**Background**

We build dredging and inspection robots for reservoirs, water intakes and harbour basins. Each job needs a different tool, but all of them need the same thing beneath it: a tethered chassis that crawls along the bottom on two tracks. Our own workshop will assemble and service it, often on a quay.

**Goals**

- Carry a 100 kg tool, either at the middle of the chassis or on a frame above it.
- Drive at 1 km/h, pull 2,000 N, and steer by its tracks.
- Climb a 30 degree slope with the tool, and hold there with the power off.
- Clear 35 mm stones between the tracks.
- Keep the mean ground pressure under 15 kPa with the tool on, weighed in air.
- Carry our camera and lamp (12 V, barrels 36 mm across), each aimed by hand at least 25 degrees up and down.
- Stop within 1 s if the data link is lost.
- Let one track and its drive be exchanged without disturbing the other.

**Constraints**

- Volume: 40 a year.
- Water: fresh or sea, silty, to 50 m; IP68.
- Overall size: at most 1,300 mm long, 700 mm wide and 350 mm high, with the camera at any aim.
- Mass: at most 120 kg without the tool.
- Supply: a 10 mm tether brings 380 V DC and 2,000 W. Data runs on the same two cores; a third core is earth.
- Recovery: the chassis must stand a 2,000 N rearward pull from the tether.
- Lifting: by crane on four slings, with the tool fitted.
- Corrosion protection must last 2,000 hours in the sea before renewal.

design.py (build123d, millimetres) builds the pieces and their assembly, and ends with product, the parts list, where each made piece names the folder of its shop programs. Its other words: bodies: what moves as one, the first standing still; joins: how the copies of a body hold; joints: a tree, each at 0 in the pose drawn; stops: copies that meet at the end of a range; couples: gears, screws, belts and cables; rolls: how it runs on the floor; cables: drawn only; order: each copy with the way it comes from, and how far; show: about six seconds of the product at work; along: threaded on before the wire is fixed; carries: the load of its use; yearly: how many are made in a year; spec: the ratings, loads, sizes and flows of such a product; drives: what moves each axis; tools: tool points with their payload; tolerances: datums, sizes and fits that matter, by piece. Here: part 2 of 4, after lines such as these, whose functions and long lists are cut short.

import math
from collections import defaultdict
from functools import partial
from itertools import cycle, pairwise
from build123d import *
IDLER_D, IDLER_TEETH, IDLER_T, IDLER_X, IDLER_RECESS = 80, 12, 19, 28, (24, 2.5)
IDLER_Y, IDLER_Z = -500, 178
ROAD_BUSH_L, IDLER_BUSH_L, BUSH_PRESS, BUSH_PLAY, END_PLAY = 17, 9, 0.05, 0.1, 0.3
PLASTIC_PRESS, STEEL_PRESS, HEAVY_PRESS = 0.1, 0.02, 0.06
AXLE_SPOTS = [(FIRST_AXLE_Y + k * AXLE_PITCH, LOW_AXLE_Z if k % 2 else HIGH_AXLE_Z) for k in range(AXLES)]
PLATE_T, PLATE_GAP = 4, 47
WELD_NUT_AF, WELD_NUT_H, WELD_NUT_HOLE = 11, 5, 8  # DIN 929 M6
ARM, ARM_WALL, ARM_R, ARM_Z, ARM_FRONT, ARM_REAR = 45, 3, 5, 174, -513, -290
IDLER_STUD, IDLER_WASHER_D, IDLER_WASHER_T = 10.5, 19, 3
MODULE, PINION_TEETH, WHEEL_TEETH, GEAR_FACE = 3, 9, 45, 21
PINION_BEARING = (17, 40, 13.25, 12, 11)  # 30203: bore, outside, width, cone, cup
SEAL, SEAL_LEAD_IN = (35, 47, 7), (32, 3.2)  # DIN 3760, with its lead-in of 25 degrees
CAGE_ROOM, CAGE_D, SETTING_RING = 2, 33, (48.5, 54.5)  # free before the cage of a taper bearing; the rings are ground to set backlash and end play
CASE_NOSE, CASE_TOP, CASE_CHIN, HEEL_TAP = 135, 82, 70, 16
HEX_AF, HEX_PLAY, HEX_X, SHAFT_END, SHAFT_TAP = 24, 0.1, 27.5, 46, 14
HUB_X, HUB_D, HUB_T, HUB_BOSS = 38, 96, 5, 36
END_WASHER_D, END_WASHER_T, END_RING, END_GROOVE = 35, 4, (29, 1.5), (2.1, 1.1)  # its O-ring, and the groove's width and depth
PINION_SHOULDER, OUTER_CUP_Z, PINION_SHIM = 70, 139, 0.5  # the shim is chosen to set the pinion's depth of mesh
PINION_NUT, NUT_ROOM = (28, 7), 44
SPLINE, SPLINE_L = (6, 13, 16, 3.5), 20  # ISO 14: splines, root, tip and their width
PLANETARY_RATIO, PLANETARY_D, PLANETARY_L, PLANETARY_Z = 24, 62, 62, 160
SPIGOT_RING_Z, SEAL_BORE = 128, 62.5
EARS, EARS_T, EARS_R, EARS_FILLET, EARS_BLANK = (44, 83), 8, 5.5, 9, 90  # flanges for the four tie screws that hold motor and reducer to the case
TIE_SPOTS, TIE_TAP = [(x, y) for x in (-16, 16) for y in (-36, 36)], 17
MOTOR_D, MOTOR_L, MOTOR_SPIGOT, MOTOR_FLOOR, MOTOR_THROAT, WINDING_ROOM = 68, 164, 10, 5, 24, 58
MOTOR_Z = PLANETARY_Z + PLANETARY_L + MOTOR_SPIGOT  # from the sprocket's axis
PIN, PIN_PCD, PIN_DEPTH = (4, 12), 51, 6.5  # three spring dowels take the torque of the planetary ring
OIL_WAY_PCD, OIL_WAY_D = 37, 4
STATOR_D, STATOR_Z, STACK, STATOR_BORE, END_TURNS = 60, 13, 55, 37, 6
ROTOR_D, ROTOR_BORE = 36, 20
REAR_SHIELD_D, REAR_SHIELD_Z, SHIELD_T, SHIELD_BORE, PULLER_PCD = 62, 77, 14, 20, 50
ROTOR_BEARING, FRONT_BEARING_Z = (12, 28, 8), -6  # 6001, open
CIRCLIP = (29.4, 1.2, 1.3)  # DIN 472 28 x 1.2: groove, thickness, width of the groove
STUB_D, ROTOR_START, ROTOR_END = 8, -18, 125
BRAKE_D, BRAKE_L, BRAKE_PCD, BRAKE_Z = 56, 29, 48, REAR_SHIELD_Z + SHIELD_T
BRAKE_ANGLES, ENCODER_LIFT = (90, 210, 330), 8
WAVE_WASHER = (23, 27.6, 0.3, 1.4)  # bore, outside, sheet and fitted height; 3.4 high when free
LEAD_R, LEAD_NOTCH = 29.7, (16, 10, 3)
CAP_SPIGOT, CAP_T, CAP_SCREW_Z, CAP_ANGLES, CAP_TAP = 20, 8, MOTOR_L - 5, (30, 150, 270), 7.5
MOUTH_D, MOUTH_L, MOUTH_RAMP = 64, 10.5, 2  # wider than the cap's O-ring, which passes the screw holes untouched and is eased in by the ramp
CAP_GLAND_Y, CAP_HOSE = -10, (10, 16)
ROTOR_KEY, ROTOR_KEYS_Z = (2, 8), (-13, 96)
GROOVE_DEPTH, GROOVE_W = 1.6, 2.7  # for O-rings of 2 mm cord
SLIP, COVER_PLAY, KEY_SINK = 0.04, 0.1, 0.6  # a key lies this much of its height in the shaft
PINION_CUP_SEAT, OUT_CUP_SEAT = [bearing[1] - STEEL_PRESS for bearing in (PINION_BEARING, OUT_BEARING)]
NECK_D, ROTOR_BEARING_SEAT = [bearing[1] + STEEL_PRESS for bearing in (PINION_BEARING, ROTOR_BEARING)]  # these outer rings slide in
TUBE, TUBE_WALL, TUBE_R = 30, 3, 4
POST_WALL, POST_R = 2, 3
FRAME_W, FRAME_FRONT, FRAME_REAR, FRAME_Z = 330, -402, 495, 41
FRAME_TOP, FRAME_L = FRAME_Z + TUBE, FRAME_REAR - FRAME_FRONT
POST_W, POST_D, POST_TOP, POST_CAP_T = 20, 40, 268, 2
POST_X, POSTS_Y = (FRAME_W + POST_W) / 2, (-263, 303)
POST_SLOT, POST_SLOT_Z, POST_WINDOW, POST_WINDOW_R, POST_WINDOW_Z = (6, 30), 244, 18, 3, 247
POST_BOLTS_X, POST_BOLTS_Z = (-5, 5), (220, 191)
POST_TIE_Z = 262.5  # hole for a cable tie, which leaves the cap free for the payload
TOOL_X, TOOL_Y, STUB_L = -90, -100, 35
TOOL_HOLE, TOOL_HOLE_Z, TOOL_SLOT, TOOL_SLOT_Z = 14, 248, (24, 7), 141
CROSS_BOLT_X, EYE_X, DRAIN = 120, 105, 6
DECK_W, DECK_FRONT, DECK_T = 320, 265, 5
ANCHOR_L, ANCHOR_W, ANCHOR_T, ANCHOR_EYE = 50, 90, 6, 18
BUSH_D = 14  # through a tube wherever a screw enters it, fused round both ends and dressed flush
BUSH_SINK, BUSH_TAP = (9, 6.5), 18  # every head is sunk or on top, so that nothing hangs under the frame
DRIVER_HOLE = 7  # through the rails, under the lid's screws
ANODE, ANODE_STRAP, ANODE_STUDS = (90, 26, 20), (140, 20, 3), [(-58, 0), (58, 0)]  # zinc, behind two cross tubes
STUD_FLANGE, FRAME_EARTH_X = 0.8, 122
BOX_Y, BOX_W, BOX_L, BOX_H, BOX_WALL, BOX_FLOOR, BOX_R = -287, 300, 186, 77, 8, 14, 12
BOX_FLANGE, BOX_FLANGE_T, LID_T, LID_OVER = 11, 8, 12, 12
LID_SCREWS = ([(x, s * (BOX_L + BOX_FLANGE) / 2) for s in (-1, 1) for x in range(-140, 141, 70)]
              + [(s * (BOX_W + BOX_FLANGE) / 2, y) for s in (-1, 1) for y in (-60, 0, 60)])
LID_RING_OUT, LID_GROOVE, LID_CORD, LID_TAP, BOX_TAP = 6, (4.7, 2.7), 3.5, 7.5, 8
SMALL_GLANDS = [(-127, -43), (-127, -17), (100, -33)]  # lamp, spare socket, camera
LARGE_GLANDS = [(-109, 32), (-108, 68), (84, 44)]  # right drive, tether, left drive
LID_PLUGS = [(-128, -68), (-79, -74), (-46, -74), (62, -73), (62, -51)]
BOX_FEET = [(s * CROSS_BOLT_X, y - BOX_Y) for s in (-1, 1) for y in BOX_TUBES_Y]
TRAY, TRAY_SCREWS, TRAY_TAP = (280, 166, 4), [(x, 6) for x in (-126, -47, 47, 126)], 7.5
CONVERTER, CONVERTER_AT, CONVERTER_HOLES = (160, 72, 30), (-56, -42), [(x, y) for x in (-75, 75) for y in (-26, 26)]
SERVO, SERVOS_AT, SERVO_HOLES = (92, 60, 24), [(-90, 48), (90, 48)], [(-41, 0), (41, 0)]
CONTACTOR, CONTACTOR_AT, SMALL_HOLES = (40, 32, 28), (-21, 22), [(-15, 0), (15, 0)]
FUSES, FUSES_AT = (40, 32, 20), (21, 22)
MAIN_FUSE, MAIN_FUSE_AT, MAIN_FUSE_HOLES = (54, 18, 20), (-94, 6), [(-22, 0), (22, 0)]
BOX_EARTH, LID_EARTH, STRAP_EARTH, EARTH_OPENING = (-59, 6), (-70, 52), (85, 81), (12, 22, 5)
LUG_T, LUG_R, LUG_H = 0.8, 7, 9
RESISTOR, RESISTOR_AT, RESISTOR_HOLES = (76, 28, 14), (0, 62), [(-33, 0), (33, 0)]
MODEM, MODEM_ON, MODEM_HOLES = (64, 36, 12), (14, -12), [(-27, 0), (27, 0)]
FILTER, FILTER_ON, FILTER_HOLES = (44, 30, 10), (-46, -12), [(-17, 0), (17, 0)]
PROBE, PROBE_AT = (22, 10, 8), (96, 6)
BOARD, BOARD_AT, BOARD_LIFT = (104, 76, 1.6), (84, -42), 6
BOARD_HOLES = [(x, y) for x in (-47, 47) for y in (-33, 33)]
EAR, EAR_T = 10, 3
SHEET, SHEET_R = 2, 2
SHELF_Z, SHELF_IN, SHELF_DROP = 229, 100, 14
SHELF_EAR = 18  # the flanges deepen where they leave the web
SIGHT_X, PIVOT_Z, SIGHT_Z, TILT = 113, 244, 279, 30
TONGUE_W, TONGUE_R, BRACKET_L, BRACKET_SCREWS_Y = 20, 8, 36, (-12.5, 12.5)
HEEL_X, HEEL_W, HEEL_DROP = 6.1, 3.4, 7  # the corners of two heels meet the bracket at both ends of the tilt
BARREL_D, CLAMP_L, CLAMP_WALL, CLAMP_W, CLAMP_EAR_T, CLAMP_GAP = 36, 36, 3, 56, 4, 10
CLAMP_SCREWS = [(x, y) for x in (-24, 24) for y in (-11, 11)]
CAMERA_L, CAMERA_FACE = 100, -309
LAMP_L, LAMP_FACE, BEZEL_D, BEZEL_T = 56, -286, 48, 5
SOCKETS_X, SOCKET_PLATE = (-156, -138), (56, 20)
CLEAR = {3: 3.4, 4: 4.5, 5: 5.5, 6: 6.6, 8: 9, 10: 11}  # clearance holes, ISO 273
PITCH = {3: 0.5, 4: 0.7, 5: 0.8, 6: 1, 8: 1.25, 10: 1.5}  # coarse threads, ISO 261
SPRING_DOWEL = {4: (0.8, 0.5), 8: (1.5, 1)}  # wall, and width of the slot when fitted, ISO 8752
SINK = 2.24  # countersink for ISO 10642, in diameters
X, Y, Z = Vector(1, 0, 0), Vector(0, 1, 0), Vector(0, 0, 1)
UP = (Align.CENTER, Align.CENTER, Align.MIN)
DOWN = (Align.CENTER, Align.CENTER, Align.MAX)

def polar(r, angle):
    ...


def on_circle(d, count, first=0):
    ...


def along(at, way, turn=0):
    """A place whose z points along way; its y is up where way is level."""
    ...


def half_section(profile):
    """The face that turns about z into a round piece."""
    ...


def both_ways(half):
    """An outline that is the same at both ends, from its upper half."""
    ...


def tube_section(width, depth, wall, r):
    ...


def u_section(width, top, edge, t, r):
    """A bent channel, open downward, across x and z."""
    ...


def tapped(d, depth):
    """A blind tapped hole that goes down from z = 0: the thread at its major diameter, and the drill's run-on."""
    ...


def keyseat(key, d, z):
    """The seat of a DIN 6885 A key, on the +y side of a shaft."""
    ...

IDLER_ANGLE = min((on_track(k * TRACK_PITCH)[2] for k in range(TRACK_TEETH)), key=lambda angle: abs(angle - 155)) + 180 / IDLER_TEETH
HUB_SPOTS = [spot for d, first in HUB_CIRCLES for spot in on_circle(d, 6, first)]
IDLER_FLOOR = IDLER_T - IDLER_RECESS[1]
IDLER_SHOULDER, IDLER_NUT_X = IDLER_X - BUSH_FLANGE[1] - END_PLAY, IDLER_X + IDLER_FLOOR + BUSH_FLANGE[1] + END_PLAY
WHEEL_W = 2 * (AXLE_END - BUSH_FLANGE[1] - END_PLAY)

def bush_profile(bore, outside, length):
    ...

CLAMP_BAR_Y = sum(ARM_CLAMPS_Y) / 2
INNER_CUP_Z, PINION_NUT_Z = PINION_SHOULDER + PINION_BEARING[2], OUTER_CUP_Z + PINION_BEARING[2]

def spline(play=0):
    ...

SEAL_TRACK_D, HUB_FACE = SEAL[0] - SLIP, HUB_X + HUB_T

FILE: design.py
HUB = [(0, HEX_X), (SEAL_LEAD_IN[0] / 2, HEX_X), (SEAL_TRACK_D / 2, HEX_X + SEAL_LEAD_IN[1]), (SEAL_TRACK_D / 2, HUB_X), (HUB_D / 2, HUB_X, 0.5), (HUB_D / 2, HUB_FACE, 0.5),
       (HUB_BOSS / 2, HUB_FACE), (HUB_BOSS / 2, SHAFT_END, 0.5), (0, SHAFT_END)]


def make_hub():
    """Its ground neck enters the seal from outside, and its flange keeps the silt off the lip."""
    with BuildPart() as hub:
        revolve(half_section(HUB), Axis.Z)
        with BuildSketch():
            RegularPolygon(HEX_AF / 2, 6, major_radius=False)
        extrude(amount=SHAFT_END, mode=Mode.SUBTRACT)
        with Locations(*HUB_SPOTS):
            Hole(5 / 2)
    return hub.part


END_HOLE, END_GROOVE_RADII = 8.4, (END_RING[0] / 2, END_RING[0] / 2 + END_GROOVE[0])


def make_end_washer():
    with BuildPart() as washer:
        revolve(half_section(bush_profile(END_HOLE, END_WASHER_D, END_WASHER_T)), Axis.Z)
        with BuildSketch():
            Circle(END_GROOVE_RADII[1])
            Circle(END_GROOVE_RADII[0], mode=Mode.SUBTRACT)
        extrude(amount=END_GROOVE[1], mode=Mode.SUBTRACT)
    return washer.part


# ================================================================ reducer housing and motor
def ring_groove(r, z):
    return [(r, z - GROOVE_W / 2), (r - GROOVE_DEPTH, z - GROOVE_W / 2), (r - GROOVE_DEPTH, z + GROOVE_W / 2), (r, z + GROOVE_W / 2)]


def ears_outline():
    with BuildSketch() as outline:
        RectangleRounded(*EARS, EARS_R)
        Circle(MOTOR_D / 2)
        fillet([v for v in outline.vertices() if abs(abs(v.X) - EARS[0] / 2) < 0.01 and abs(v.Y) < MOTOR_D / 2], EARS_FILLET)
    return outline.sketch


def with_ears(profile):
    """A turned housing whose flanges are cut down to ears for the tie screws."""
    with BuildPart() as housing:
        revolve(half_section(profile), Axis.Z)
        extrude(ears_outline(), MOTOR_Z, both=True, mode=Mode.INTERSECT)
        with Locations(*[(x, y, MOTOR_Z) for x, y in TIE_SPOTS]):
            Hole(CLEAR[6] / 2, MOTOR_Z)
    return housing.part


SPIGOT_R, REDUCER_FACE, CAP_R = (PINION_BEARING[1] - SLIP) / 2, CASE_NOSE + PINION_SHIM, (SEAL_BORE - COVER_PLAY) / 2
WAIST, PLANETARY_SEAT, NUT_ROOM_Z = (REDUCER_FACE + EARS_T, MOTOR_Z - EARS_T), PLANETARY_D + SLIP, OUTER_CUP_Z + PINION_BEARING[4] + 1
REDUCER_HOUSING = [(CAGE_D / 2, INNER_CUP_Z), (SPIGOT_R, INNER_CUP_Z, 0.5), *ring_groove(SPIGOT_R, SPIGOT_RING_Z), (SPIGOT_R, REDUCER_FACE),
                   (EARS_BLANK / 2, REDUCER_FACE), (EARS_BLANK / 2, WAIST[0]), *[(MOTOR_D / 2, z) for z in WAIST], (EARS_BLANK / 2, WAIST[1]), (EARS_BLANK / 2, MOTOR_Z),
                   (SEAL_BORE / 2, MOTOR_Z, 0.8), (SEAL_BORE / 2, MOTOR_Z - MOTOR_SPIGOT), (PLANETARY_SEAT / 2, MOTOR_Z - MOTOR_SPIGOT - 1), (PLANETARY_SEAT / 2, PLANETARY_Z - END_PLAY),
                   (NUT_ROOM / 2, PLANETARY_Z - END_PLAY), (NUT_ROOM / 2, NUT_ROOM_Z), (PINION_CUP_SEAT / 2, NUT_ROOM_Z, 0.5), (PINION_CUP_SEAT / 2, OUTER_CUP_Z), (CAGE_D / 2, OUTER_CUP_Z)]


def make_reducer_housing():
    """Pinion and bearings are set in it on the bench; the inner cup bears on its spigot's end, and slides into the gear case with it."""
    return with_ears(REDUCER_HOUSING)


def make_pinion_shim():
    with BuildPart() as shim:
        extrude(ears_outline(), PINION_SHIM)
        Hole(NECK_D / 2 + 0.5)
        with Locations(*TIE_SPOTS):
            Hole(CLEAR[6] / 2)
    return shim.part


MOTOR_RING_Z, CAP_RING_Z, MOUTH_Z = -MOTOR_SPIGOT / 2, MOTOR_L - CAP_SPIGOT + 4, MOTOR_L - MOUTH_L
FRONT_SHOULDER, CIRCLIP_GROOVE = FRONT_BEARING_Z + ROTOR_BEARING[2], (FRONT_BEARING_Z, FRONT_BEARING_Z - CIRCLIP[2])
MOTOR_BORES = [(WINDING_ROOM, MOTOR_FLOOR), (STATOR_D + SLIP, STATOR_Z), (REAR_SHIELD_D, REAR_SHIELD_Z)]  # each diameter and where it starts
MOTOR_HOUSING = [(ROTOR_BEARING_SEAT / 2, -MOTOR_SPIGOT, 0.4), (CAP_R, -MOTOR_SPIGOT, 0.5), *ring_groove(CAP_R, MOTOR_RING_Z), (CAP_R, 0),
                 (EARS_BLANK / 2, 0), (EARS_BLANK / 2, EARS_T), (MOTOR_D / 2, EARS_T), (MOTOR_D / 2, MOTOR_L, 0.3),
                 (MOUTH_D / 2, MOTOR_L, 0.4), (MOUTH_D / 2, MOUTH_Z), (SEAL_BORE / 2, MOUTH_Z - MOUTH_RAMP), (SEAL_BORE / 2, BRAKE_Z + 2), (REAR_SHIELD_D / 2, BRAKE_Z + 1),
                 *[corner for (inner, _), (outer, z) in list(pairwise(MOTOR_BORES))[::-1] for corner in ((outer / 2, z), (inner / 2, z, 0.3))],
                 (WINDING_ROOM / 2, MOTOR_FLOOR), (MOTOR_THROAT / 2, MOTOR_FLOOR), (MOTOR_THROAT / 2, FRONT_SHOULDER), (ROTOR_BEARING_SEAT / 2, FRONT_SHOULDER),
                 (ROTOR_BEARING_SEAT / 2, CIRCLIP_GROOVE[0]), *[(CIRCLIP[0] / 2, z) for z in CIRCLIP_GROOVE], (ROTOR_BEARING_SEAT / 2, CIRCLIP_GROOVE[1])]
CAP_SCREW_PLACES = [along((*polar(MOTOR_D / 2, angle), CAP_SCREW_Z), (*polar(1, angle), 0)) for angle in CAP_ANGLES]
PIN_SPOTS, OIL_WAYS = on_circle(PIN_PCD, 3, 30), on_circle(OIL_WAY_PCD, 3, 90)


def make_motor_housing():
    """The motor is built and tested in it by itself; its front bearing goes in last, from the open nose."""
    with BuildPart() as housing:
        add(with_ears(MOTOR_HOUSING))
        with Locations(*OIL_WAYS):
            Hole(OIL_WAY_D / 2)
        with Locations(*[(x, y, -MOTOR_SPIGOT) for x, y in PIN_SPOTS]):
            Cylinder(PIN[0] / 2, PIN_DEPTH, align=UP, mode=Mode.SUBTRACT)
            Cylinder(PIN[0] / 2 - 0.1, PIN_DEPTH + 1, align=UP, mode=Mode.SUBTRACT)
        with Locations(*CAP_SCREW_PLACES):
            Cylinder(CLEAR[4] / 2, 6, align=DOWN, mode=Mode.SUBTRACT)
    return housing.part


REAR_RIM, FLOATING_DEPTH = REAR_SHIELD_D + HEAVY_PRESS, ROTOR_BEARING[2] + WAVE_WASHER[3]
REAR_SHIELD = [(ROTOR_BEARING_SEAT / 2, 0, 0.4), (REAR_RIM / 2, 0, 0.4), (REAR_RIM / 2, SHIELD_T, 0.5),
               (SHIELD_BORE / 2, SHIELD_T), (SHIELD_BORE / 2, FLOATING_DEPTH), (ROTOR_BEARING_SEAT / 2, FLOATING_DEPTH)]
BRAKE_SPOTS, PULLER_SPOTS = [polar(BRAKE_PCD / 2, angle) for angle in BRAKE_ANGLES], on_circle(PULLER_PCD, 2)


def make_rear_shield():
    """Its bearing slides against a wave washer, and the brake rubs on its back; the notch passes leads and oil, and two M6 take a puller."""
    with BuildPart() as shield:
        revolve(half_section(REAR_SHIELD), Axis.Z)
        with Locations(*BRAKE_SPOTS):
            Hole(3 / 2)
        with Locations(*PULLER_SPOTS):
            Hole(6 / 2)
        with BuildSketch():
            with Locations((0, -REAR_SHIELD_D / 2)):
                RectangleRounded(*LEAD_NOTCH)
        extrude(amount=SHIELD_T, mode=Mode.SUBTRACT)
    return shield.part


ROTOR_JOURNAL_D, ROTOR_SEAT_D, STUB_FIT = ROTOR_BEARING[0] + STEEL_PRESS / 2, ROTOR_BORE - SLIP, STUB_D - STEEL_PRESS
MAGNET, MAGNET_POCKET = (6, 3), 6.1
ROTOR_STEPS = [(STUB_FIT, ROTOR_START, FRONT_BEARING_Z - 1), (ROTOR_JOURNAL_D, FRONT_BEARING_Z - 1, FRONT_SHOULDER), (16, FRONT_SHOULDER, STATOR_Z - 4),
               (24, STATOR_Z - 4, STATOR_Z), (ROTOR_SEAT_D, STATOR_Z, STATOR_Z + STACK), (16, STATOR_Z + STACK, REAR_SHIELD_Z),
               (ROTOR_JOURNAL_D, REAR_SHIELD_Z, REAR_SHIELD_Z + ROTOR_BEARING[2] + 1), (STUB_FIT, REAR_SHIELD_Z + ROTOR_BEARING[2] + 1, ROTOR_END)]  # diameter, from, to
ROTOR_SHAFT = [(0, ROTOR_START), *[corner for k, (d, start, end) in enumerate(ROTOR_STEPS) for corner in ((d / 2, start, *[0.4] * (k <= 3)), (d / 2, end, *[0.4] * (k >= 3)))], (0, ROTOR_END)]


def make_rotor_shaft():
    with BuildPart() as shaft:
        revolve(half_section(ROTOR_SHAFT), Axis.Z)
        for z in ROTOR_KEYS_Z:
            add(keyseat(ROTOR_KEY, STUB_D, z), mode=Mode.SUBTRACT)
        with Locations((0, 0, ROTOR_END)):
            Cylinder(MAGNET_POCKET / 2, MAGNET[1], align=DOWN, mode=Mode.SUBTRACT)
    return shaft.part


CAP_FACE, CAP_SHOULDER_R = MOTOR_L + CAP_T, (MOUTH_D - COVER_PLAY) / 2
TAIL_CAP = [(0, MOTOR_L - CAP_SPIGOT), (CAP_R, MOTOR_L - CAP_SPIGOT, 0.8), *ring_groove(CAP_R, CAP_RING_Z), (CAP_R, MOUTH_Z), (CAP_SHOULDER_R, MOUTH_Z + 1),
            (CAP_SHOULDER_R, MOTOR_L), (MOTOR_D / 2, MOTOR_L, 0.3), (MOTOR_D / 2, CAP_FACE, 1), (0, CAP_FACE)]
HOSE_SPOTS = [(s * CAP_HOSE[0], CAP_HOSE[1]) for s in (-1, 1)]
CAP_PORTS = [([(0, CAP_GLAND_Y)], 20, 1.5, 9), (HOSE_SPOTS, 10, 1, 9)]  # places, thread, pitch, depth: gland M20 x 1.5 and hose fittings M10 x 1


def make_tail_cap():
    with BuildPart() as cap:
        revolve(half_section(TAIL_CAP), Axis.Z)
        for spots, d, pitch, depth in CAP_PORTS:
            with Locations(*[(x, y, CAP_FACE) for x, y in spots]):
                CounterBoreHole((d - pitch) / 2, d / 2, depth)
        with Locations(*[place * Pos(0, 0, CAP_SHOULDER_R - MOTOR_D / 2) for place in CAP_SCREW_PLACES]):
            add(tapped(4, CAP_TAP), mode=Mode.SUBTRACT)
    return cap.part


def keyed_bore(d, key, length):
    """A hub's bore with its DIN 6885 keyway on +y, and a lead-in at its upper end."""
    with BuildPart() as bore:
        Cylinder(d / 2, length, align=UP)
        Box(key[0], d / 2 + 0.46 * key[0], length, align=(Align.CENTER, Align.MIN, Align.MIN))
        with Locations((0, 0, length)):
            Cone(d / 2, d / 2 + 0.5, 0.5, align=DOWN)
    return bore.part


def make_planetary_ring():
    r, length = PLANETARY_D / 2, PLANETARY_L
    with BuildPart() as ring:
        revolve(half_section([(15, 0), (r, 0, 0.5), (r, length, 0.5), (21, length), (21, length - 10), (25.5, length - 10), (25.5, 8), (15, 8)]), Axis.Z)
        with Locations(*[(x, y, length) for x, y in PIN_SPOTS]):
            Hole(PIN[0] / 2, PIN_DEPTH)
    return ring.part


def make_planetary_carrier():
    with BuildPart() as carrier:
        revolve(half_section([(0, 0), (14.9, 0), (14.9, 8.1), (25, 8.1), (25, 41), (0, 41)]), Axis.Z)
        with Locations(*[(x, y, 41) for x, y in on_circle(31, 3)]):
            Cylinder(9.6, 10.8, align=UP)
        extrude(spline(SLIP), SPLINE_L + 1, mode=Mode.SUBTRACT)
        Cone(SPLINE[2] / 2 + 0.5, SPLINE[1] / 2 - 0.5, 2.5, align=UP, mode=Mode.SUBTRACT)
    return carrier.part


def make_planetary_sun():
    top = PLANETARY_L + MOTOR_SPIGOT + FRONT_BEARING_Z - 1.2
    with BuildPart() as sun:
        revolve(half_section([(0, 41.2), (5.7, 41.2), (5.7, 52.2), (7, 52.2), (7, top), (0, top)]), Axis.Z)
        add(Pos(0, 0, top - 11.5) * keyed_bore(STUB_D, ROTOR_KEY, 11.5), mode=Mode.SUBTRACT)
    return sun.part


def make_stator():
    with BuildPart() as stator:
        Cylinder(STATOR_D / 2, STACK, align=UP)
        Hole(STATOR_BORE / 2)
        with BuildSketch():
            with PolarLocations(STATOR_BORE / 2, 12):
                Rectangle(4, 1.6)
        extrude(amount=STACK, mode=Mode.SUBTRACT)
        for z, s in ((0, -1), (STACK, 1)):
            with BuildSketch(Plane.XY.offset(z)):
                with PolarLocations(23.5, 12, 15):
                    RectangleRounded(7, 9, 2.5)
            extrude(amount=s * END_TURNS)
    return stator.part


def make_rotor():
    with BuildPart() as rotor:
        Cylinder(ROTOR_D / 2, STACK, align=UP)
        Hole(ROTOR_BORE / 2)
        with BuildSketch():
            with PolarLocations(ROTOR_D / 2, 10):
                Rectangle(5, 1.5)
        extrude(amount=STACK, mode=Mode.SUBTRACT)
    return rotor.part


def make_brake_body():
    with BuildPart() as body:
        revolve(half_section([(7.5, 5), (BRAKE_D / 2, 5), (BRAKE_D / 2, 8), (BRAKE_D / 2 - 1, 8), (BRAKE_D / 2 - 1, 8.5), (BRAKE_D / 2, 8.5), (BRAKE_D / 2, BRAKE_L, 0.5), (7.5, BRAKE_L)]), Axis.Z)
        with Locations(*BRAKE_SPOTS):
            Cylinder(2.75, 5, align=UP)
            Hole(3.2 / 2)
    return body.part


def make_brake_disc():
    with BuildPart() as disc:
        Cylinder(BRAKE_PCD / 2 - 3.5, 5, align=UP)
        Cylinder(7, 10, align=UP)
        add(keyed_bore(STUB_D, ROTOR_KEY, 10), mode=Mode.SUBTRACT)
    return disc.part


def make_wave_washer():
    bore, outside, sheet, high = WAVE_WASHER
    wave = lambda d: Edge.make_spline([(*polar(d / 2, a), (high - sheet) / 2 * (1 + math.cos(math.radians(3 * a)))) for a in range(0, 360, 10)], periodic=True)
    with BuildPart() as washer:
        extrude(Face.make_surface_from_curves(wave(bore), wave(outside)), sheet, Z)
    return washer.part


def make_encoder_board():
    with BuildPart() as board:
        Cylinder(BRAKE_D / 2, 1.6, align=UP)
        split(bisect_by=Plane.XZ.offset(17), keep=Keep.BOTTOM)
        Box(5, 6, 1, align=DOWN)
        with Locations((0, 8, 1.6)):
            Box(14, 5, 4, align=UP)
        with Locations(*BRAKE_SPOTS):
            Hole(3.2 / 2)
    return board.part


# ================================================================ centre frame
def mitred_tube(length):
    """Frame tube along x, mitred at both ends, with its long side at +y."""
    with BuildPart() as tube:
        extrude(Plane.YZ * tube_section(TUBE, TUBE, TUBE_WALL, TUBE_R), length / 2, both=True)
        with BuildSketch():
            Trapezoid(length, TUBE, 45, rotation=180)
        extrude(amount=TUBE, both=True, mode=Mode.INTERSECT)
    return tube.part


BUSH_HOLE = BUSH_D + 0.1
# The frame floods and drains through the holes for the driver; both rails are alike, so they have them at both ends
RAIL_HOLES = [(s * ((FRAME_FRONT + FRAME_REAR) / 2 - BOX_Y - y), x - (FRAME_W - TUBE) / 2) for x, y in LID_SCREWS if x > BOX_W / 2 for s in (-1, 1)]


def make_side_rail():
    with BuildPart() as rail:
        add(mitred_tube(FRAME_L))
        with Locations(*RAIL_HOLES):
            Hole(DRIVER_HOLE / 2)
    return rail.part


def make_front_tube():
    with BuildPart() as tube:
        add(mitred_tube(FRAME_W))
        Cylinder(DRAIN / 2, TUBE, align=DOWN, mode=Mode.SUBTRACT)
    return tube.part


def make_rear_tube():
    with BuildPart() as tube:
        add(mitred_tube(FRAME_W))
        with Locations((-EYE_X, 0), (EYE_X, 0)):
            Hole(BUSH_HOLE / 2)
    return tube.part


CROSS_L = FRAME_W - 2 * TUBE


def make_cross_tube():
    with BuildPart() as tube:
        extrude(Plane.YZ * tube_section(TUBE, TUBE, TUBE_WALL, TUBE_R), CROSS_L / 2, both=True)
        with Locations((-CROSS_BOLT_X, 0), (CROSS_BOLT_X, 0)):
            Hole(BUSH_HOLE / 2)
        Cylinder(DRAIN / 2, TUBE, align=DOWN, mode=Mode.SUBTRACT)
    return tube.part


def make_tube_bush():
    """The head of a box bolt sinks into it at z = 0."""
    with BuildPart() as bush:
        revolve(half_section(bush_profile(CLEAR[5], BUSH_D, TUBE)), Axis.Z)
        Cylinder(BUSH_SINK[0] / 2, BUSH_SINK[1], align=UP, mode=Mode.SUBTRACT)
    return bush.part


def make_eye_bush():
    """Tapped M8 from z = 0, for an eye bolt or a deck screw."""
    with BuildPart() as bush:
        revolve(half_section(bush_profile(8 - PITCH[8], BUSH_D, TUBE)), Axis.Z)
        Cylinder(8 / 2, BUSH_TAP, align=UP, mode=Mode.SUBTRACT)
    return bush.part


def make_anode():
    """Zinc cast round a steel strap, whose back is z = 0."""
    with BuildPart() as anode:
        with BuildSketch():
            RectangleRounded(*ANODE[:2], 6)
        extrude(amount=ANODE[2], taper=8)
        with BuildSketch():
            SlotOverall(*ANODE_STRAP[:2])
            with Locations(*ANODE_STUDS):
                Circle(4, mode=Mode.SUBTRACT)
        extrude(amount=ANODE_STRAP[2])
    return anode.part


def make_post():
    """Its heights are those above the floor; +x faces the middle of the chassis."""
    with BuildPart() as post:
        extrude(Pos(0, 0, FRAME_Z) * tube_section(POST_W, POST_D, POST_WALL, POST_R), POST_TOP - FRAME_Z)
        with BuildSketch(Plane.XZ):
            with Locations((0, POST_SLOT_Z)):
                SlotOverall(POST_SLOT[1], POST_SLOT[0], rotation=90)
            with Locations(*[(x, z) for x in POST_BOLTS_X for z in POST_BOLTS_Z]):
                Circle(CLEAR[4] / 2)
        extrude(amount=POST_D, both=True, mode=Mode.SUBTRACT)
        with BuildSketch(Plane.YZ):
            with Locations((0, POST_WINDOW_Z)):
                RectangleRounded(POST_WINDOW, POST_WINDOW, POST_WINDOW_R)
            with Locations((0, POST_TIE_Z)):
                Circle(CLEAR[4] / 2)
        extrude(amount=POST_W, mode=Mode.SUBTRACT)
    return post.part


def make_tool_post():
    with BuildPart() as post:
        extrude(Pos(0, 0, FRAME_TOP) * tube_section(POST_W, POST_D, POST_WALL, POST_R), POST_TOP - FRAME_TOP)
        with BuildSketch(Plane.YZ):
            with Locations((0, TOOL_HOLE_Z)):
                Circle(TOOL_HOLE / 2)
            with Locations((0, TOOL_SLOT_Z)):
                SlotOverall(*TOOL_SLOT)
        extrude(amount=POST_W, both=True, mode=Mode.SUBTRACT)
    return post.part


def make_tool_stub():
    with BuildPart() as stub:
        extrude(tube_section(POST_W, POST_D, POST_WALL, POST_R), STUB_L)
    return stub.part


def make_post_cap():
    with BuildPart() as cap:
        with BuildSketch():
            RectangleRounded(POST_W, POST_D, POST_R)
            Circle(4, mode=Mode.SUBTRACT)
        extrude(amount=POST_CAP_T)
    return cap.part


def make_tether_anchor():
    """The shackle of the tether's mesh grip goes through its eye."""
    with BuildPart() as anchor:
        with BuildSketch():
            Polygon((-ANCHOR_W / 2, 0), (ANCHOR_W / 2, 0), (ANCHOR_EYE, ANCHOR_L - ANCHOR_EYE), (-ANCHOR_EYE, ANCHOR_L - ANCHOR_EYE), align=None)
            with Locations((0, ANCHOR_L - ANCHOR_EYE)):
                Circle(ANCHOR_EYE)
                Circle(ANCHOR_EYE / 2, mode=Mode.SUBTRACT)
        extrude(amount=ANCHOR_T)
    return anchor.part


DECK_BOLTS = [(s * CROSS_BOLT_X, POSTS_Y[1]) for s in (-1, 1)]
EYES = [(s * EYE_X, FRAME_REAR - TUBE / 2) for s in (-1, 1)]
FRONT_EYES = [(s * CROSS_BOLT_X, TOOL_Y) for s in (-1, 1)]  # ahead of the centre of mass, so that it hangs level from four slings


def make_deck():
    with BuildPart() as deck:
        with BuildSketch():
            with Locations((0, (DECK_FRONT + FRAME_REAR) / 2)):
                RectangleRounded(DECK_W, FRAME_REAR - DECK_FRONT, 6)
            with Locations((TOOL_X, POSTS_Y[1])):
                RectangleRounded(POST_W + 8, POST_D + 4, 4, mode=Mode.SUBTRACT)
            with Locations(*DECK_BOLTS, *EYES):
                Circle(CLEAR[8] / 2, mode=Mode.SUBTRACT)
        extrude(amount=DECK_T)
    return deck.part


# ================================================================ electronics box
def box_room(out=0):
    """The outline of the room in the box, or a line so far outside it."""
    with BuildSketch() as room:
        RectangleRounded(BOX_W - 2 * (BOX_WALL - out), BOX_L - 2 * (BOX_WALL - out), BOX_R + out)
    return room.sketch


BOX_CORNER, LID_CORNER, LID_CHAMFER = 5, 4, 1


def box_flange():
    with BuildSketch() as flange:
        RectangleRounded(BOX_W + 2 * BOX_FLANGE, BOX_L + 2 * BOX_FLANGE, BOX_CORNER)
    return flange.sketch


def make_electronics_box():
    with BuildPart() as box:
        with BuildSketch():
            RectangleRounded(BOX_W, BOX_L, BOX_CORNER)
        extrude(amount=BOX_H)
        extrude(Pos(0, 0, BOX_H) * box_flange(), BOX_FLANGE_T, -Z)
        extrude(Pos(0, 0, BOX_FLOOR) * box_room(), BOX_H, mode=Mode.SUBTRACT)
        extrude(Pos(0, 0, BOX_H) * (box_room(LID_RING_OUT + LID_GROOVE[0] / 2) - box_room(LID_RING_OUT - LID_GROOVE[0] / 2)), LID_GROOVE[1], -Z, mode=Mode.SUBTRACT)
        with Locations(*LID_SCREWS):
            Hole(CLEAR[4] / 2)
        with Locations(*[along((x, y, 0), -Z) for x, y in BOX_FEET]):
            add(tapped(5, BOX_TAP), mode=Mode.SUBTRACT)  # 4 mm of floor stay over it
        with Locations(*[(x, y, BOX_FLOOR) for x, y in [*TRAY_SCREWS, BOX_EARTH]], along((*STRAP_EARTH, 0), -Z)):
            add(tapped(4, TRAY_TAP), mode=Mode.SUBTRACT)
    return box.part


LID_PORTS = [(SMALL_GLANDS, 12, 1.5), (LARGE_GLANDS, 20, 1.5), (LID_PLUGS, 10, 1)]


def make_lid():
    with BuildPart() as lid:
        with BuildSketch():
            RectangleRounded(BOX_W + 2 * LID_OVER, BOX_L + 2 * LID_OVER, LID_CORNER)
        extrude(amount=LID_T)
        chamfer(lid.edges().group_by(Axis.Z)[-1], LID_CHAMFER)
        for spots, d, _ in LID_PORTS:
            with Locations(*spots):
                Hole(d / 2)
        with Locations(*[along((x, y, 0), -Z) for x, y in [*LID_SCREWS, LID_EARTH]]):
            add(tapped(4, LID_TAP), mode=Mode.SUBTRACT)
    return lid.part


def make_lid_seal():
    with BuildPart() as seal:
        path = box_room(LID_RING_OUT - (LID_GROOVE[0] - LID_CORD) / 2).wire()
        with BuildSketch(Plane(path @ 0, z_dir=path % 0)):
            Circle(LID_CORD / 2)
        sweep(path=path)
    return seal.part


def shifted(spots, at):
    return [(at[0] + x, at[1] + y) for x, y in spots]


MODULE_SCREWS = (shifted(CONVERTER_HOLES, CONVERTER_AT) + [spot for at in SERVOS_AT for spot in shifted(SERVO_HOLES, at)] + shifted(SMALL_HOLES, CONTACTOR_AT)
                 + shifted(SMALL_HOLES, FUSES_AT) + shifted(MAIN_FUSE_HOLES, MAIN_FUSE_AT) + shifted(RESISTOR_HOLES, RESISTOR_AT) + shifted([(-6, 0)], PROBE_AT))
BOARD_POSTS = shifted(BOARD_HOLES, BOARD_AT)


def make_tray():
    with BuildPart() as tray:
        with BuildSketch():
            RectangleRounded(*TRAY[:2], BOX_R)
            with Locations(*TRAY_SCREWS):
                Circle(CLEAR[4] / 2, mode=Mode.SUBTRACT)
            with Locations(*MODULE_SCREWS, *BOARD_POSTS):
                Circle(3 / 2, mode=Mode.SUBTRACT)
            with Locations(BOX_EARTH):
                RectangleRounded(*EARTH_OPENING, mode=Mode.SUBTRACT)
        extrude(amount=TRAY[2])
    return tray.part


def make_controller_board():
    with BuildPart() as board:
        with BuildSketch():
            RectangleRounded(*BOARD[:2], 8)
            with Locations(*BOARD_HOLES):
                Circle(3.2 / 2, mode=Mode.SUBTRACT)
        extrude(amount=BOARD[2])
    return board.part


TERMINAL_H = 5
CONVERTER_TAPS = shifted(MODEM_HOLES, MODEM_ON) + shifted(FILTER_HOLES, FILTER_ON)


def power_module(size, holes, terminals):
    """A potted module with a fixing ear at each end and keyed plug-in terminal blocks on top, each given by x, y and its length."""
    with BuildPart() as module:
        Box(size[0], size[1], EAR_T, align=UP)
        Box(size[0] - 2 * EAR, size[1], size[2], align=UP)
        for x, y, length in terminals:
            with Locations((x, y, size[2])):
                Box(length, 9, TERMINAL_H, align=UP)
        with Locations(*holes):
            Hole(CLEAR[3] / 2)
    return module.part


def make_converter():
    with BuildPart() as converter:
        add(power_module(CONVERTER, CONVERTER_HOLES, [(-40, 28, 30), (40, 28, 44)]))
        with Locations(*[(x, y, CONVERTER[2]) for x, y in CONVERTER_TAPS]):
            Hole(3 / 2, 6)
    return converter.part


def make_servo_drive():
    return power_module(SERVO, SERVO_HOLES, [(0, -22, 64), (0, 0, 64), (0, 22, 64)])


def make_contactor():
    return power_module(CONTACTOR, SMALL_HOLES, [(0, -9, 18), (0, 9, 18)])


def make_fuse_block():
    return power_module(FUSES, SMALL_HOLES, [(0, -9, 18), (0, 9, 18)])


def make_main_fuse():
    return power_module(MAIN_FUSE, MAIN_FUSE_HOLES, [(-10, 0, 10), (10, 0, 10)])


def make_earth_lug():
    """A ring terminal whose barrel stands up at +y."""
    with BuildPart() as lug:
        Cylinder(4, LUG_T, align=UP)
        Box(4, LUG_R, LUG_T, align=(Align.CENTER, Align.MIN, Align.MIN))
        with Locations((0, LUG_R)):
            Cylinder(2, LUG_H, align=UP)
        Hole(4.3 / 2)
    return lug.part


def make_braking_resistor():
    return power_module(RESISTOR, RESISTOR_HOLES, [(-18, 0, 12), (18, 0, 12)])


def make_modem():
    return power_module(MODEM, MODEM_HOLES, [(0, -11, 40), (0, 11, 40)])


def make_line_filter():
    return power_module(FILTER, FILTER_HOLES, [(0, -9, 20), (0, 9, 20)])


def make_leak_probe():
    with BuildPart() as probe:
        Box(PROBE[0], PROBE[1], EAR_T, align=UP)
        with Locations((PROBE[0] / 4, 0)):
            Box(PROBE[0] / 2, *PROBE[1:], align=UP)
        with Locations((-6, 0)):
            Hole(CLEAR[3] / 2)
    return probe.part


# ================================================================ camera and lamp
SHELF_L, SHELF_W = POST_X + POST_W / 2 - SHELF_IN, POST_D + 2 * SHEET
SHELF_WEB = FRAME_W / 2 - SHELF_IN - 1
SHELF_BOLTS = [(POST_X - SHELF_IN + x, POST_BOLTS_Z[0] - SHELF_Z) for x in POST_BOLTS_X]
SHELF_HOLES = [(SIGHT_X - SHELF_IN, y) for y in BRACKET_SCREWS_Y]


def make_shelf():
    """Its top is z = 0 and its free end x = 0; the flanges reach on to embrace the post."""
    bend = SHEET + SHEET_R
    with BuildPart() as shelf:
        extrude(Rot(0, 0, 90) * u_section(SHELF_W, 0, -SHELF_EAR, SHEET, SHEET_R), SHELF_L, X)
        with BuildSketch(Plane.XZ):
            Polygon((0, -SHELF_EAR), (SHELF_WEB - 2, -SHELF_EAR), (SHELF_WEB - 8, -SHELF_DROP), (0, -SHELF_DROP), align=None)
        extrude(amount=SHELF_W, both=True, mode=Mode.SUBTRACT)
        with Locations((SHELF_WEB, 0, -bend - 1)):
            Box(SHELF_L, SHELF_W, SHELF_DROP, align=(Align.MIN, Align.CENTER, Align.MIN), mode=Mode.SUBTRACT)
        with Locations(*[along((x, 0, z), Y) for x, z in SHELF_BOLTS]):
            Hole(CLEAR[4] / 2)
        with Locations(*SHELF_HOLES):
            Hole(CLEAR[4] / 2)
    return shelf.part


BRACKET_W, PIVOT_H, PIVOT_HOLE = TONGUE_W + 2 * SHEET, PIVOT_Z - SHELF_Z, 5.2

def make_tilt_bracket():
    with BuildPart() as bracket:
        extrude(Rot(0, 180, 0) * u_section(BRACKET_W, 0, -2 * PIVOT_H, SHEET, SHEET_R), BRACKET_L / 2, both=True)
        with BuildSketch(Plane.YZ):
            Polygon((-BRACKET_L / 2, 0), (BRACKET_L / 2, 0), (BRACKET_L / 2, PIVOT_H + 3), (6, PIVOT_H + 11), (-6, PIVOT_H + 11), (-BRACKET_L / 2, PIVOT_H + 3), align=None)
            with Locations((0, PIVOT_H)):
                Circle(PIVOT_HOLE / 2, mode=Mode.SUBTRACT)
        extrude(amount=BRACKET_W, both=True, mode=Mode.INTERSECT)
        with Locations(*[(0, y) for y in BRACKET_SCREWS_Y]):
            Hole(CLEAR[4] / 2)
    return bracket.part


def clamp_half():
    """The shell over the barrel, whose axis is y, with an ear on each side."""
    with BuildPart() as half:
        with BuildSketch(Plane.XZ):
            Circle(BARREL_D / 2 + CLAMP_WALL)
            with Locations((0, CLAMP_GAP / 2)):
                Rectangle(CLAMP_W, CLAMP_EAR_T, align=(Align.CENTER, Align.MIN))
                Rectangle(CLAMP_W, BARREL_D, align=(Align.CENTER, Align.MAX), mode=Mode.SUBTRACT)
            Circle(BARREL_D / 2, mode=Mode.SUBTRACT)
        extrude(amount=CLAMP_L / 2, both=True)
        with Locations(*[(x, y, CLAMP_GAP / 2 + CLAMP_EAR_T) for x, y in CLAMP_SCREWS]):
            Hole(CLEAR[4] / 2)
            Cylinder(4.6, BARREL_D, align=UP, mode=Mode.SUBTRACT)
    return half.part


def make_strap():
    return clamp_half()


def make_cradle():
    drop = SIGHT_Z - PIVOT_Z
    heel = (PIVOT_H - SHEET - HEEL_DROP * math.cos(math.radians(TILT))) / math.sin(math.radians(TILT))
    with BuildPart() as cradle:
        with BuildSketch(Plane.YZ):
            with Locations((0, -drop)):
                Circle(TONGUE_R)
            Polygon((-TONGUE_R, -drop), (TONGUE_R, -drop), (TONGUE_R + 4, -BARREL_D / 2 + 3), (-TONGUE_R - 4, -BARREL_D / 2 + 3), align=None)
        extrude(amount=TONGUE_W / 2, both=True)
        with BuildSketch(Plane.YZ.offset(-HEEL_X), Plane.YZ.offset(HEEL_X)):
            with Locations((0, -drop)):
                Polygon((-heel, -HEEL_DROP), (heel, -HEEL_DROP), (heel, 0), (TONGUE_R, TONGUE_R), (-TONGUE_R, TONGUE_R), (-heel, 0), align=None)
        extrude(amount=HEEL_W / 2, both=True)
        with Locations(along((0, 0, -drop), X)):
            Hole(5.3 / 2)
        Cylinder(BARREL_D / 2, CLAMP_L, rotation=(90, 0, 0), mode=Mode.SUBTRACT)
        add(mirror(clamp_half(), Plane.XY, mode=Mode.PRIVATE))
    return cradle.part


def make_camera():
    """It looks along +z from z = 0."""
    r = BARREL_D / 2
    with BuildPart() as camera:
        revolve(half_section([(0, -CAMERA_L - 8), (6, -CAMERA_L - 8, 1), (6, -CAMERA_L), (r, -CAMERA_L, 1.5), (r, -23), (r - 0.6, -23), (r - 0.6, -22), (r, -22), (r, 0, 1),
                              (10, 0, 1), (10, -4), (0, -4)]), Axis.Z)
    return camera.part


def make_lamp():
    r = BARREL_D / 2
    with BuildPart() as lamp:
        revolve(half_section([(0, -LAMP_L - 6), (6, -LAMP_L - 6, 1), (6, -LAMP_L), (r, -LAMP_L, 1.5), (r, -BEZEL_T), (BEZEL_D / 2, -BEZEL_T), (BEZEL_D / 2, 0, 1.2), (13, 0, 0.5), (13, -3), (0, -3)]), Axis.Z)
    return lamp.part


def make_socket_plate():
    """Its origin lies on the middle of the post."""
    with BuildPart() as plate:
        with BuildSketch():
            with Locations((-POST_W / 2, 0)):
                RectangleRounded(*SOCKET_PLATE, 3, align=(Align.MIN, Align.CENTER))
            with Locations(*[(x, 0) for x in POST_BOLTS_X]):
                Circle(CLEAR[4] / 2, mode=Mode.SUBTRACT)
            with Locations(*[(x + POST_X, 0) for x in SOCKETS_X]):
                Circle(12.3 / 2, mode=Mode.SUBTRACT)
        extrude(amount=SHEET)
    return plate.part


# ================================================================ standard parts
SOCKET_HEAD = {3: (5.5, 2.5), 4: (7, 3), 5: (8.5, 4), 6: (10, 5), 8: (13, 6)}  # ISO 4762: head, key
BUTTON_HEAD = {4: (7.6, 2.2, 2.5), 5: (9.5, 2.75, 3), 6: (10.5, 3.3, 4), 8: (14, 4.4, 5)}  # ISO 7380: head, height, key
HEXAGON = {4: 7, 5: 8, 6: 10, 8: 13, 10: 16}
HEX_HEAD = {6: 4, 8: 5.3, 10: 6.4}  # ISO 4017
LOCK_NUT = {4: (3.2, 5), 5: (4.7, 6.2), 6: (5.2, 7), 8: (6.8, 9.2)}  # ISO 10511: hexagon, height
WASHER_T = 1.6


def hexagon(flats, z=0):
    with BuildSketch(Plane.XY.offset(z)) as section:
        RegularPolygon(flats / 2, 6, major_radius=False)
    return section.sketch


def make_socket_screw(d, length):
    head, key = SOCKET_HEAD[d]
    with BuildPart() as screw:
        revolve(half_section([(0, -length), (d / 2, -length, d / 10), (d / 2, 0), (head / 2, 0), (head / 2, d, d / 10), (0, d)]), Axis.Z)
        extrude(hexagon(key, d), -0.55 * d, mode=Mode.SUBTRACT)
    return screw.part


def make_button_screw(d, length):
    head, high, key = BUTTON_HEAD[d]
    with BuildPart() as screw:
        revolve(half_section([(0, -length), (d / 2, -length, d / 10), (d / 2, 0), (head / 2, 0), (head / 2, 0.15 * high), (0.42 * head, 0.6 * high), (0.24 * head, high), (0, high)]), Axis.Z)
        extrude(hexagon(key, high), -0.6 * high, mode=Mode.SUBTRACT)
    return screw.part


def make_countersunk_screw(d, length):
    with BuildPart() as screw:
        revolve(half_section([(0, -length), (d / 2, -length, d / 10), (d / 2, (1 - SINK) * d / 2), (SINK * d / 2, 0), (0, 0)]), Axis.Z)
        extrude(hexagon(BUTTON_HEAD[d][2]), -0.44 * d, mode=Mode.SUBTRACT)
    return screw.part


def make_hex_bolt(d, length):
    with BuildPart() as bolt:
        revolve(half_section([(0, -length), (d / 2, -length, 0.6), (d / 2, 0), (0, 0)]), Axis.Z)
        extrude(hexagon(HEXAGON[d]), HEX_HEAD[d])
    return bolt.part


def make_nut(d, high, collar=0):
    with BuildPart() as nut:
        extrude(hexagon(HEXAGON[d]), high)
        Cylinder(0.46 * HEXAGON[d], max(collar, high), align=UP)
        Hole(d / 2)
    return nut.part


def make_weld_nut():
    """DIN 929 M6; its collar finds the hole in the sheet."""
    with BuildPart() as nut:
        extrude(hexagon(WELD_NUT_AF), WELD_NUT_H)
        Cylinder(WELD_NUT_HOLE / 2 - 0.05, 0.8, align=DOWN)
        Hole(6 / 2)
    return nut.part


def make_ring(bore, outside, high):
    """A washer, spacer, pin or pane that stands on z = 0."""
    with BuildPart() as ring:
        Cylinder(outside / 2, high, align=UP)
        if bore:
            Hole(bore / 2)
    return ring.part


def make_spring_dowel(d, length):
    """ISO 8752, sprung into its holes; it stands on z = 0."""
    wall, slot = SPRING_DOWEL[d]
    with BuildPart() as pin:
        revolve(half_section([(d / 2 - wall, 0), (d / 2, 0, wall / 2), (d / 2, length, wall / 2), (d / 2 - wall, length)]), Axis.Z)
        Box(d, slot, length, align=(Align.MIN, Align.CENTER, Align.MIN), mode=Mode.SUBTRACT)
    return pin.part


def make_flanged_ring(bore, outside, length, flange):
    """A bush or sleeve whose flange stands on z = 0; its length includes the flange."""
    d, t = flange
    with BuildPart() as ring:
        revolve(half_section([(bore / 2, t - length), (outside / 2, t - length, 0.4), (outside / 2, 0), (d / 2, 0), (d / 2, t), (bore / 2, t, 0.3)]), Axis.Z)
    return ring.part


def make_weld_stud(d, length, flange):
    """It stands on z = 0."""
    with BuildPart() as stud:
        revolve(half_section([(0, 0), (flange / 2, 0), (flange / 2, STUD_FLANGE), (d / 2, STUD_FLANGE), (d / 2, length, d / 10), (0, length)]), Axis.Z)
    return stud.part


def make_circlip():
    """DIN 472, sprung into its groove."""
    r = CIRCLIP[0] / 2
    with BuildPart() as clip:
        with BuildSketch():
            Circle(r)
            with Locations((0, -0.6)):
                Circle(r - 2.3, mode=Mode.SUBTRACT)
            with Locations(*[polar(r - 2.6, angle) for angle in (-112, -68)]):
                Circle(2.2)
                Circle(1, mode=Mode.SUBTRACT)
            Rectangle(5.4, 2 * r, align=(Align.CENTER, Align.MAX), mode=Mode.SUBTRACT)
        extrude(amount=CIRCLIP[1])
    return clip.part


def make_bearing_ring(bore, outside, high):
    with BuildPart() as ring:
        revolve(half_section([(bore / 2, 0, 0.3), (outside / 2, 0, 0.3), (outside / 2, high, 0.3), (bore / 2, high, 0.3)]), Axis.Z)
    return ring.part


def make_o_ring(bore, cord):
    with BuildPart() as ring:
        Torus((bore + cord) / 2, cord / 2)
    return ring.part


def make_key(width, length):
    """DIN 6885 A, lying along z with its back at y = 0."""
    with BuildPart() as key:
        with BuildSketch(Plane.XZ):
            SlotOverall(length, width, rotation=90)
        extrude(amount=-width)
    return key.part


def raceway(size, z):
    """Radius of a taper bearing's outer raceway, z from the cup's back."""
    bore, outside = size[:2]
    return 0.3 * bore / 2 + 0.7 * outside / 2 - 0.6 + 0.24 * z


def make_taper_cup(size):
    with BuildPart() as cup:
        revolve(half_section([(raceway(size, 0), 0), (size[1] / 2, 0, 0.6), (size[1] / 2, size[4]), (raceway(size, size[4]), size[4])]), Axis.Z)
    return cup.part


def make_taper_cone(size):
    bore, outside, wide, cone, cup = size
    rib = bore / 2 + 0.3 * (outside - bore) / 2
    with BuildPart() as ring:
        revolve(half_section([(bore / 2, wide - cone), (rib - 1, wide - cone), (rib - 1, 2), (raceway(size, 2) - 0.04, 2), (raceway(size, cup - 1) - 0.04, cup - 1),
                              (rib + 1, wide - 2), (rib + 1, wide), (bore / 2, wide, 0.6)]), Axis.Z)
    return ring.part


def make_shaft_seal():
    r, outside, wide = SEAL[0] / 2, SEAL[1] / 2, SEAL[2]
    with BuildPart() as seal:
        revolve(half_section([(r + 1.5, 0), (outside, 0, 0.6), (outside, wide, 0.6), (outside - 2.3, wide), (outside - 2.3, 2), (r + 2.1, 2), (r + 2.8, 4.6), (r + 2.1, 6.6), (r + 1.6, 6.6),
                              (r, 5), (r + 1.4, 1.6), (r, 0.7), (r, 0.3)]), Axis.Z)
    return seal.part


GLAND = {12: (14, 17, 6, 6), 20: (24, 21, 7, 10)}  # flats, height, thread length, cable


def make_gland(d):
    flats, high, thread, cable = GLAND[d]
    with BuildPart() as gland:
        revolve(half_section([(0, -thread), (d / 2, -thread, 0.6), (d / 2, 0), (d / 2 - 0.2, 0.7 * high), (flats / 2 - 0.3, 0.7 * high), (flats / 2 - 0.3, high, 0.18 * high), (0, high)]), Axis.Z)
        extrude(hexagon(flats), 0.24 * high)
        extrude(hexagon(flats, 0.36 * high), 0.38 * high)
        Hole(cable / 2)
    return gland.part


def make_screw_plug():
    """M10 x 1, with a captive seal under its head to DIN 3852-E."""
    with BuildPart() as plug:
        revolve(half_section([(0, -8), (5, -8, 0.5), (5, 0), (7, 0), (7, 4, 0.4), (0, 4)]), Axis.Z)
        extrude(hexagon(5, 4), -5, mode=Mode.SUBTRACT)
    return plug.part


FITTING_H = 19


def make_hose_fitting():
    with BuildPart() as fitting:
        revolve(half_section([(2.25, -6), (5, -6, 0.5), (5, 0), (5.9, 0), (5.9, FITTING_H, 0.8), (3, FITTING_H), (3, 2), (2.25, 2)]), Axis.Z)
        with BuildSketch():
            RegularPolygon(13 / 2, 6, major_radius=False)
            Circle(5, mode=Mode.SUBTRACT)
        extrude(amount=5)
    return fitting.part


def make_eye_bolt():
    """DIN 580 M8."""
    with BuildPart() as bolt:
        revolve(half_section([(0, -13), (4, -13, 0.7), (4, 0), (10, 0), (10, 2.7), (2.2, 6), (0, 6)]), Axis.Z)
        with Locations((0, 0, 18.2)):
            Torus(14, 4, rotation=(0, 90, 0))
    return bolt.part


def make_standoff():
    with BuildPart() as standoff:
        extrude(hexagon(5.5), BOARD_LIFT)
        Cylinder(3 / 2, TRAY[2], align=DOWN)
        with Locations((0, 0, BOARD_LIFT)):
            Hole(3 / 2, BOARD_LIFT - 1)
    return standoff.part


CONNECTOR_L, TETHER_SHELL, DRIVE_SHELL = 90, 24, 27  # two sizes of shell, so that the tether fits no drive cable


def make_cable_connector(d):
    """Plug and socket in line, each with a ribbed nut, joined by a coupling ring."""
    r = d / 2
    half = [(r - 2.5, 9), (r, 9, 0.6), (r, 24, 0.6), (r - 3, 24), (r - 3, 27), (10.5, 27), (10.5, 39), (7, CONNECTOR_L / 2), (5, CONNECTOR_L / 2)]
    with BuildPart() as connector:
        revolve(half_section(both_ways(half)), Axis.Z)
        with BuildSketch():
            with PolarLocations(r + 0.4, 10):
                Circle(1.4)
        extrude(amount=24, both=True, mode=Mode.SUBTRACT)
    return connector.part


TIE_W, TIE_T, TETHER_D = 3.6, 1, 10
TIE_CABLE = (POST_W / 2 + TETHER_D / 2 + 0.5, POST_TIE_Z - 4)  # the tether's middle, from the post's axis and above the floor


def make_cable_tie():
    """Drawn round the tether, through the post's window and the hole above it."""
    lintel, hole, inner, outer = POST_WINDOW_Z + POST_WINDOW / 2, POST_TIE_Z - TIE_T, POST_W / 2 - POST_WALL, POST_W / 2
    round_cable = shifted([polar(TETHER_D / 2 + 0.3, angle) for angle in range(-120, 121, 30)], TIE_CABLE)
    with BuildSketch(Plane.XZ) as band:
        inside = Polygon((inner, lintel), (outer, lintel), *round_cable, (outer, hole), (inner, hole), align=None)
        offset(amount=TIE_T)
        add(inside, mode=Mode.SUBTRACT)
    with BuildPart() as tie:
        extrude(band.sketch, TIE_W / 2, both=True)
        with Locations((TIE_CABLE[0] + TETHER_D / 2 + 2.8, 0, TIE_CABLE[1])):
            Box(4, 6, 5)
    return tie.part


PANEL_SOCKET = (-20, 22)


def make_panel_socket():
    """Its flange bears on the plate at z = 0, with the thread M12 x 1 and the plug below."""
    with BuildPart() as socket:
        revolve(half_section([(0, PANEL_SOCKET[0]), (5.2, PANEL_SOCKET[0], 1), (5.2, -8), (6, -8), (6, 0), (7.5, 0), (7.5, 9, 0.5), (6, 9), (6, PANEL_SOCKET[1], 2), (0, PANEL_SOCKET[1])]), Axis.Z)
    return socket.part


# ================================================================ where each copy goes, what it moves with, and the order of assembly
PLACES, BODIES = defaultdict(list), defaultdict(list, frame=[])
JOINS, JOINTS, COUPLES, STOPS, DRIVES, CABLES, ORDER = [], [], [], [], [], [], []
# The efficiency: planetary set 0.9, bevels 0.96, seals 0.97, and 0.9 for the rotor and brake, which shear 0.25 N m from the oil at 10 C
MOTOR_TORQUE, EFFICIENCY, MOTOR_RPM, PEAK_TORQUE = 2.55, 0.75, 3000, 300
BEVEL_RATIO = WHEEL_TEETH / PINION_TEETH
RATIO = PLANETARY_RATIO * BEVEL_RATIO


def put(name, *places, body="frame"):
    """Books copies of a piece, and gives their names."""
    names = [f"{name}-{len(PLACES[name]) + k + 1}" for k in range(len(places))]
    PLACES[name] += places
    BODIES[body] += names
    return names


def step(copies, way=None, travel=30, **more):
    return {"put": copies} | ({} if way is None else {"from": tuple(way), "travel": travel}) | more


def group(name, *steps):
    """Steps that are done aside; gives what stands for their result in a later step."""
    ORDER.append({"group": name, "steps": list(steps)})
    return ["@" + name]


def join(how, firsts, seconds):
    JOINS.extend([a, b, how] for a in firsts for b in seconds)


def hinge(name, on, at, axis, **more):
    JOINTS.append({"name": name, "type": "hinge", "on": on, "moves": name, "at": tuple(at), "axis": tuple(axis)} | more)


def at_spots(place, spots, z=0):
    return [place * Pos(x, y, z) for x, y in spots]


def rotor_bearing(place, shaft, body):
    """The inner ring is pressed on the shaft, and the outer ring slides into its seat."""
    inner, outer = put("Rotor bearing inner ring", place, body=body), put("Rotor bearing outer ring", place)
    join("press", inner, shaft)
    return inner + outer


def road_wheel(side, k, middle):
    """A twin wheel with its bushes and axle, built aside."""
    body, centre = f"{side} road wheel {k + 1}", middle + Vector(0, *AXLE_SPOTS[k])
    wheel = put("Large road wheel" if k and k % 2 == 0 else "Small road wheel", along(centre, X), body=body)
    bushes = put("Road wheel bush", *[along(centre + way * WHEEL_W / 2, way) for way in (-X, X)], body=body)
    join("press", bushes, wheel)
    hinge(body, "frame", centre, X)
    return group(body, step(wheel), step(bushes[:1], -X, 20), step(bushes[1:], X, 20), step(put("Road axle", along(centre, X)), X, 70)), wheel


def tensioner(side, s, middle):
    """The sliding arm with both idlers, built aside."""
    body, centre = f"{side} tensioner", middle + Vector(0, IDLER_Y, IDLER_Z)
    axis = middle + Vector(s * (PLATE_GAP - ARM) / 2, 0, ARM_Z)
    arm = put("Idler arm", Location(axis), body=body)
    plate = put("Arm end plate", along(axis + Y * ARM_REAR, Y), body=body)
    axle = put("Idler axle", along(centre, X), body=body)
    bar = put("Clamp bar", along(axis + Vector(s * (ARM / 2 - ARM_WALL), CLAMP_BAR_Y, 0), -X * s), body=body)
    join("weld", arm, bar + plate + axle)  # TIG, passivated before the idlers go on
    steps, idlers = [step(arm), step(bar, Y, 70), step(plate, Y), step(axle, X, 100)], {}
    for way, name in ((X * s, "outer"), (-X * s, "inner")):
        wheel, face = f"{side} {name} idler", along(centre + way * IDLER_X, way)
        idlers[wheel] = put("Idler", face * Rot(0, 0, IDLER_ANGLE if way.X > 0 else 180 - IDLER_ANGLE), body=wheel)
        bushes = put("Idler bush", face * Rot(180, 0, 0), face * Pos(0, 0, IDLER_FLOOR), body=wheel)
        join("press", bushes, idlers[wheel])
        hinge(wheel, body, centre, X)
        end = along(centre + way * IDLER_NUT_X, way)
        steps += [step(group(wheel, step(idlers[wheel]), step(bushes[:1], -way, 12), step(bushes[1:], way, 15)), way, 35),
                  step(put("Idler washer", end, body=body), way), step(put("Idler nut", end * Pos(0, 0, IDLER_WASHER_T), body=body), way)]
    return group(body, *steps), arm, idlers
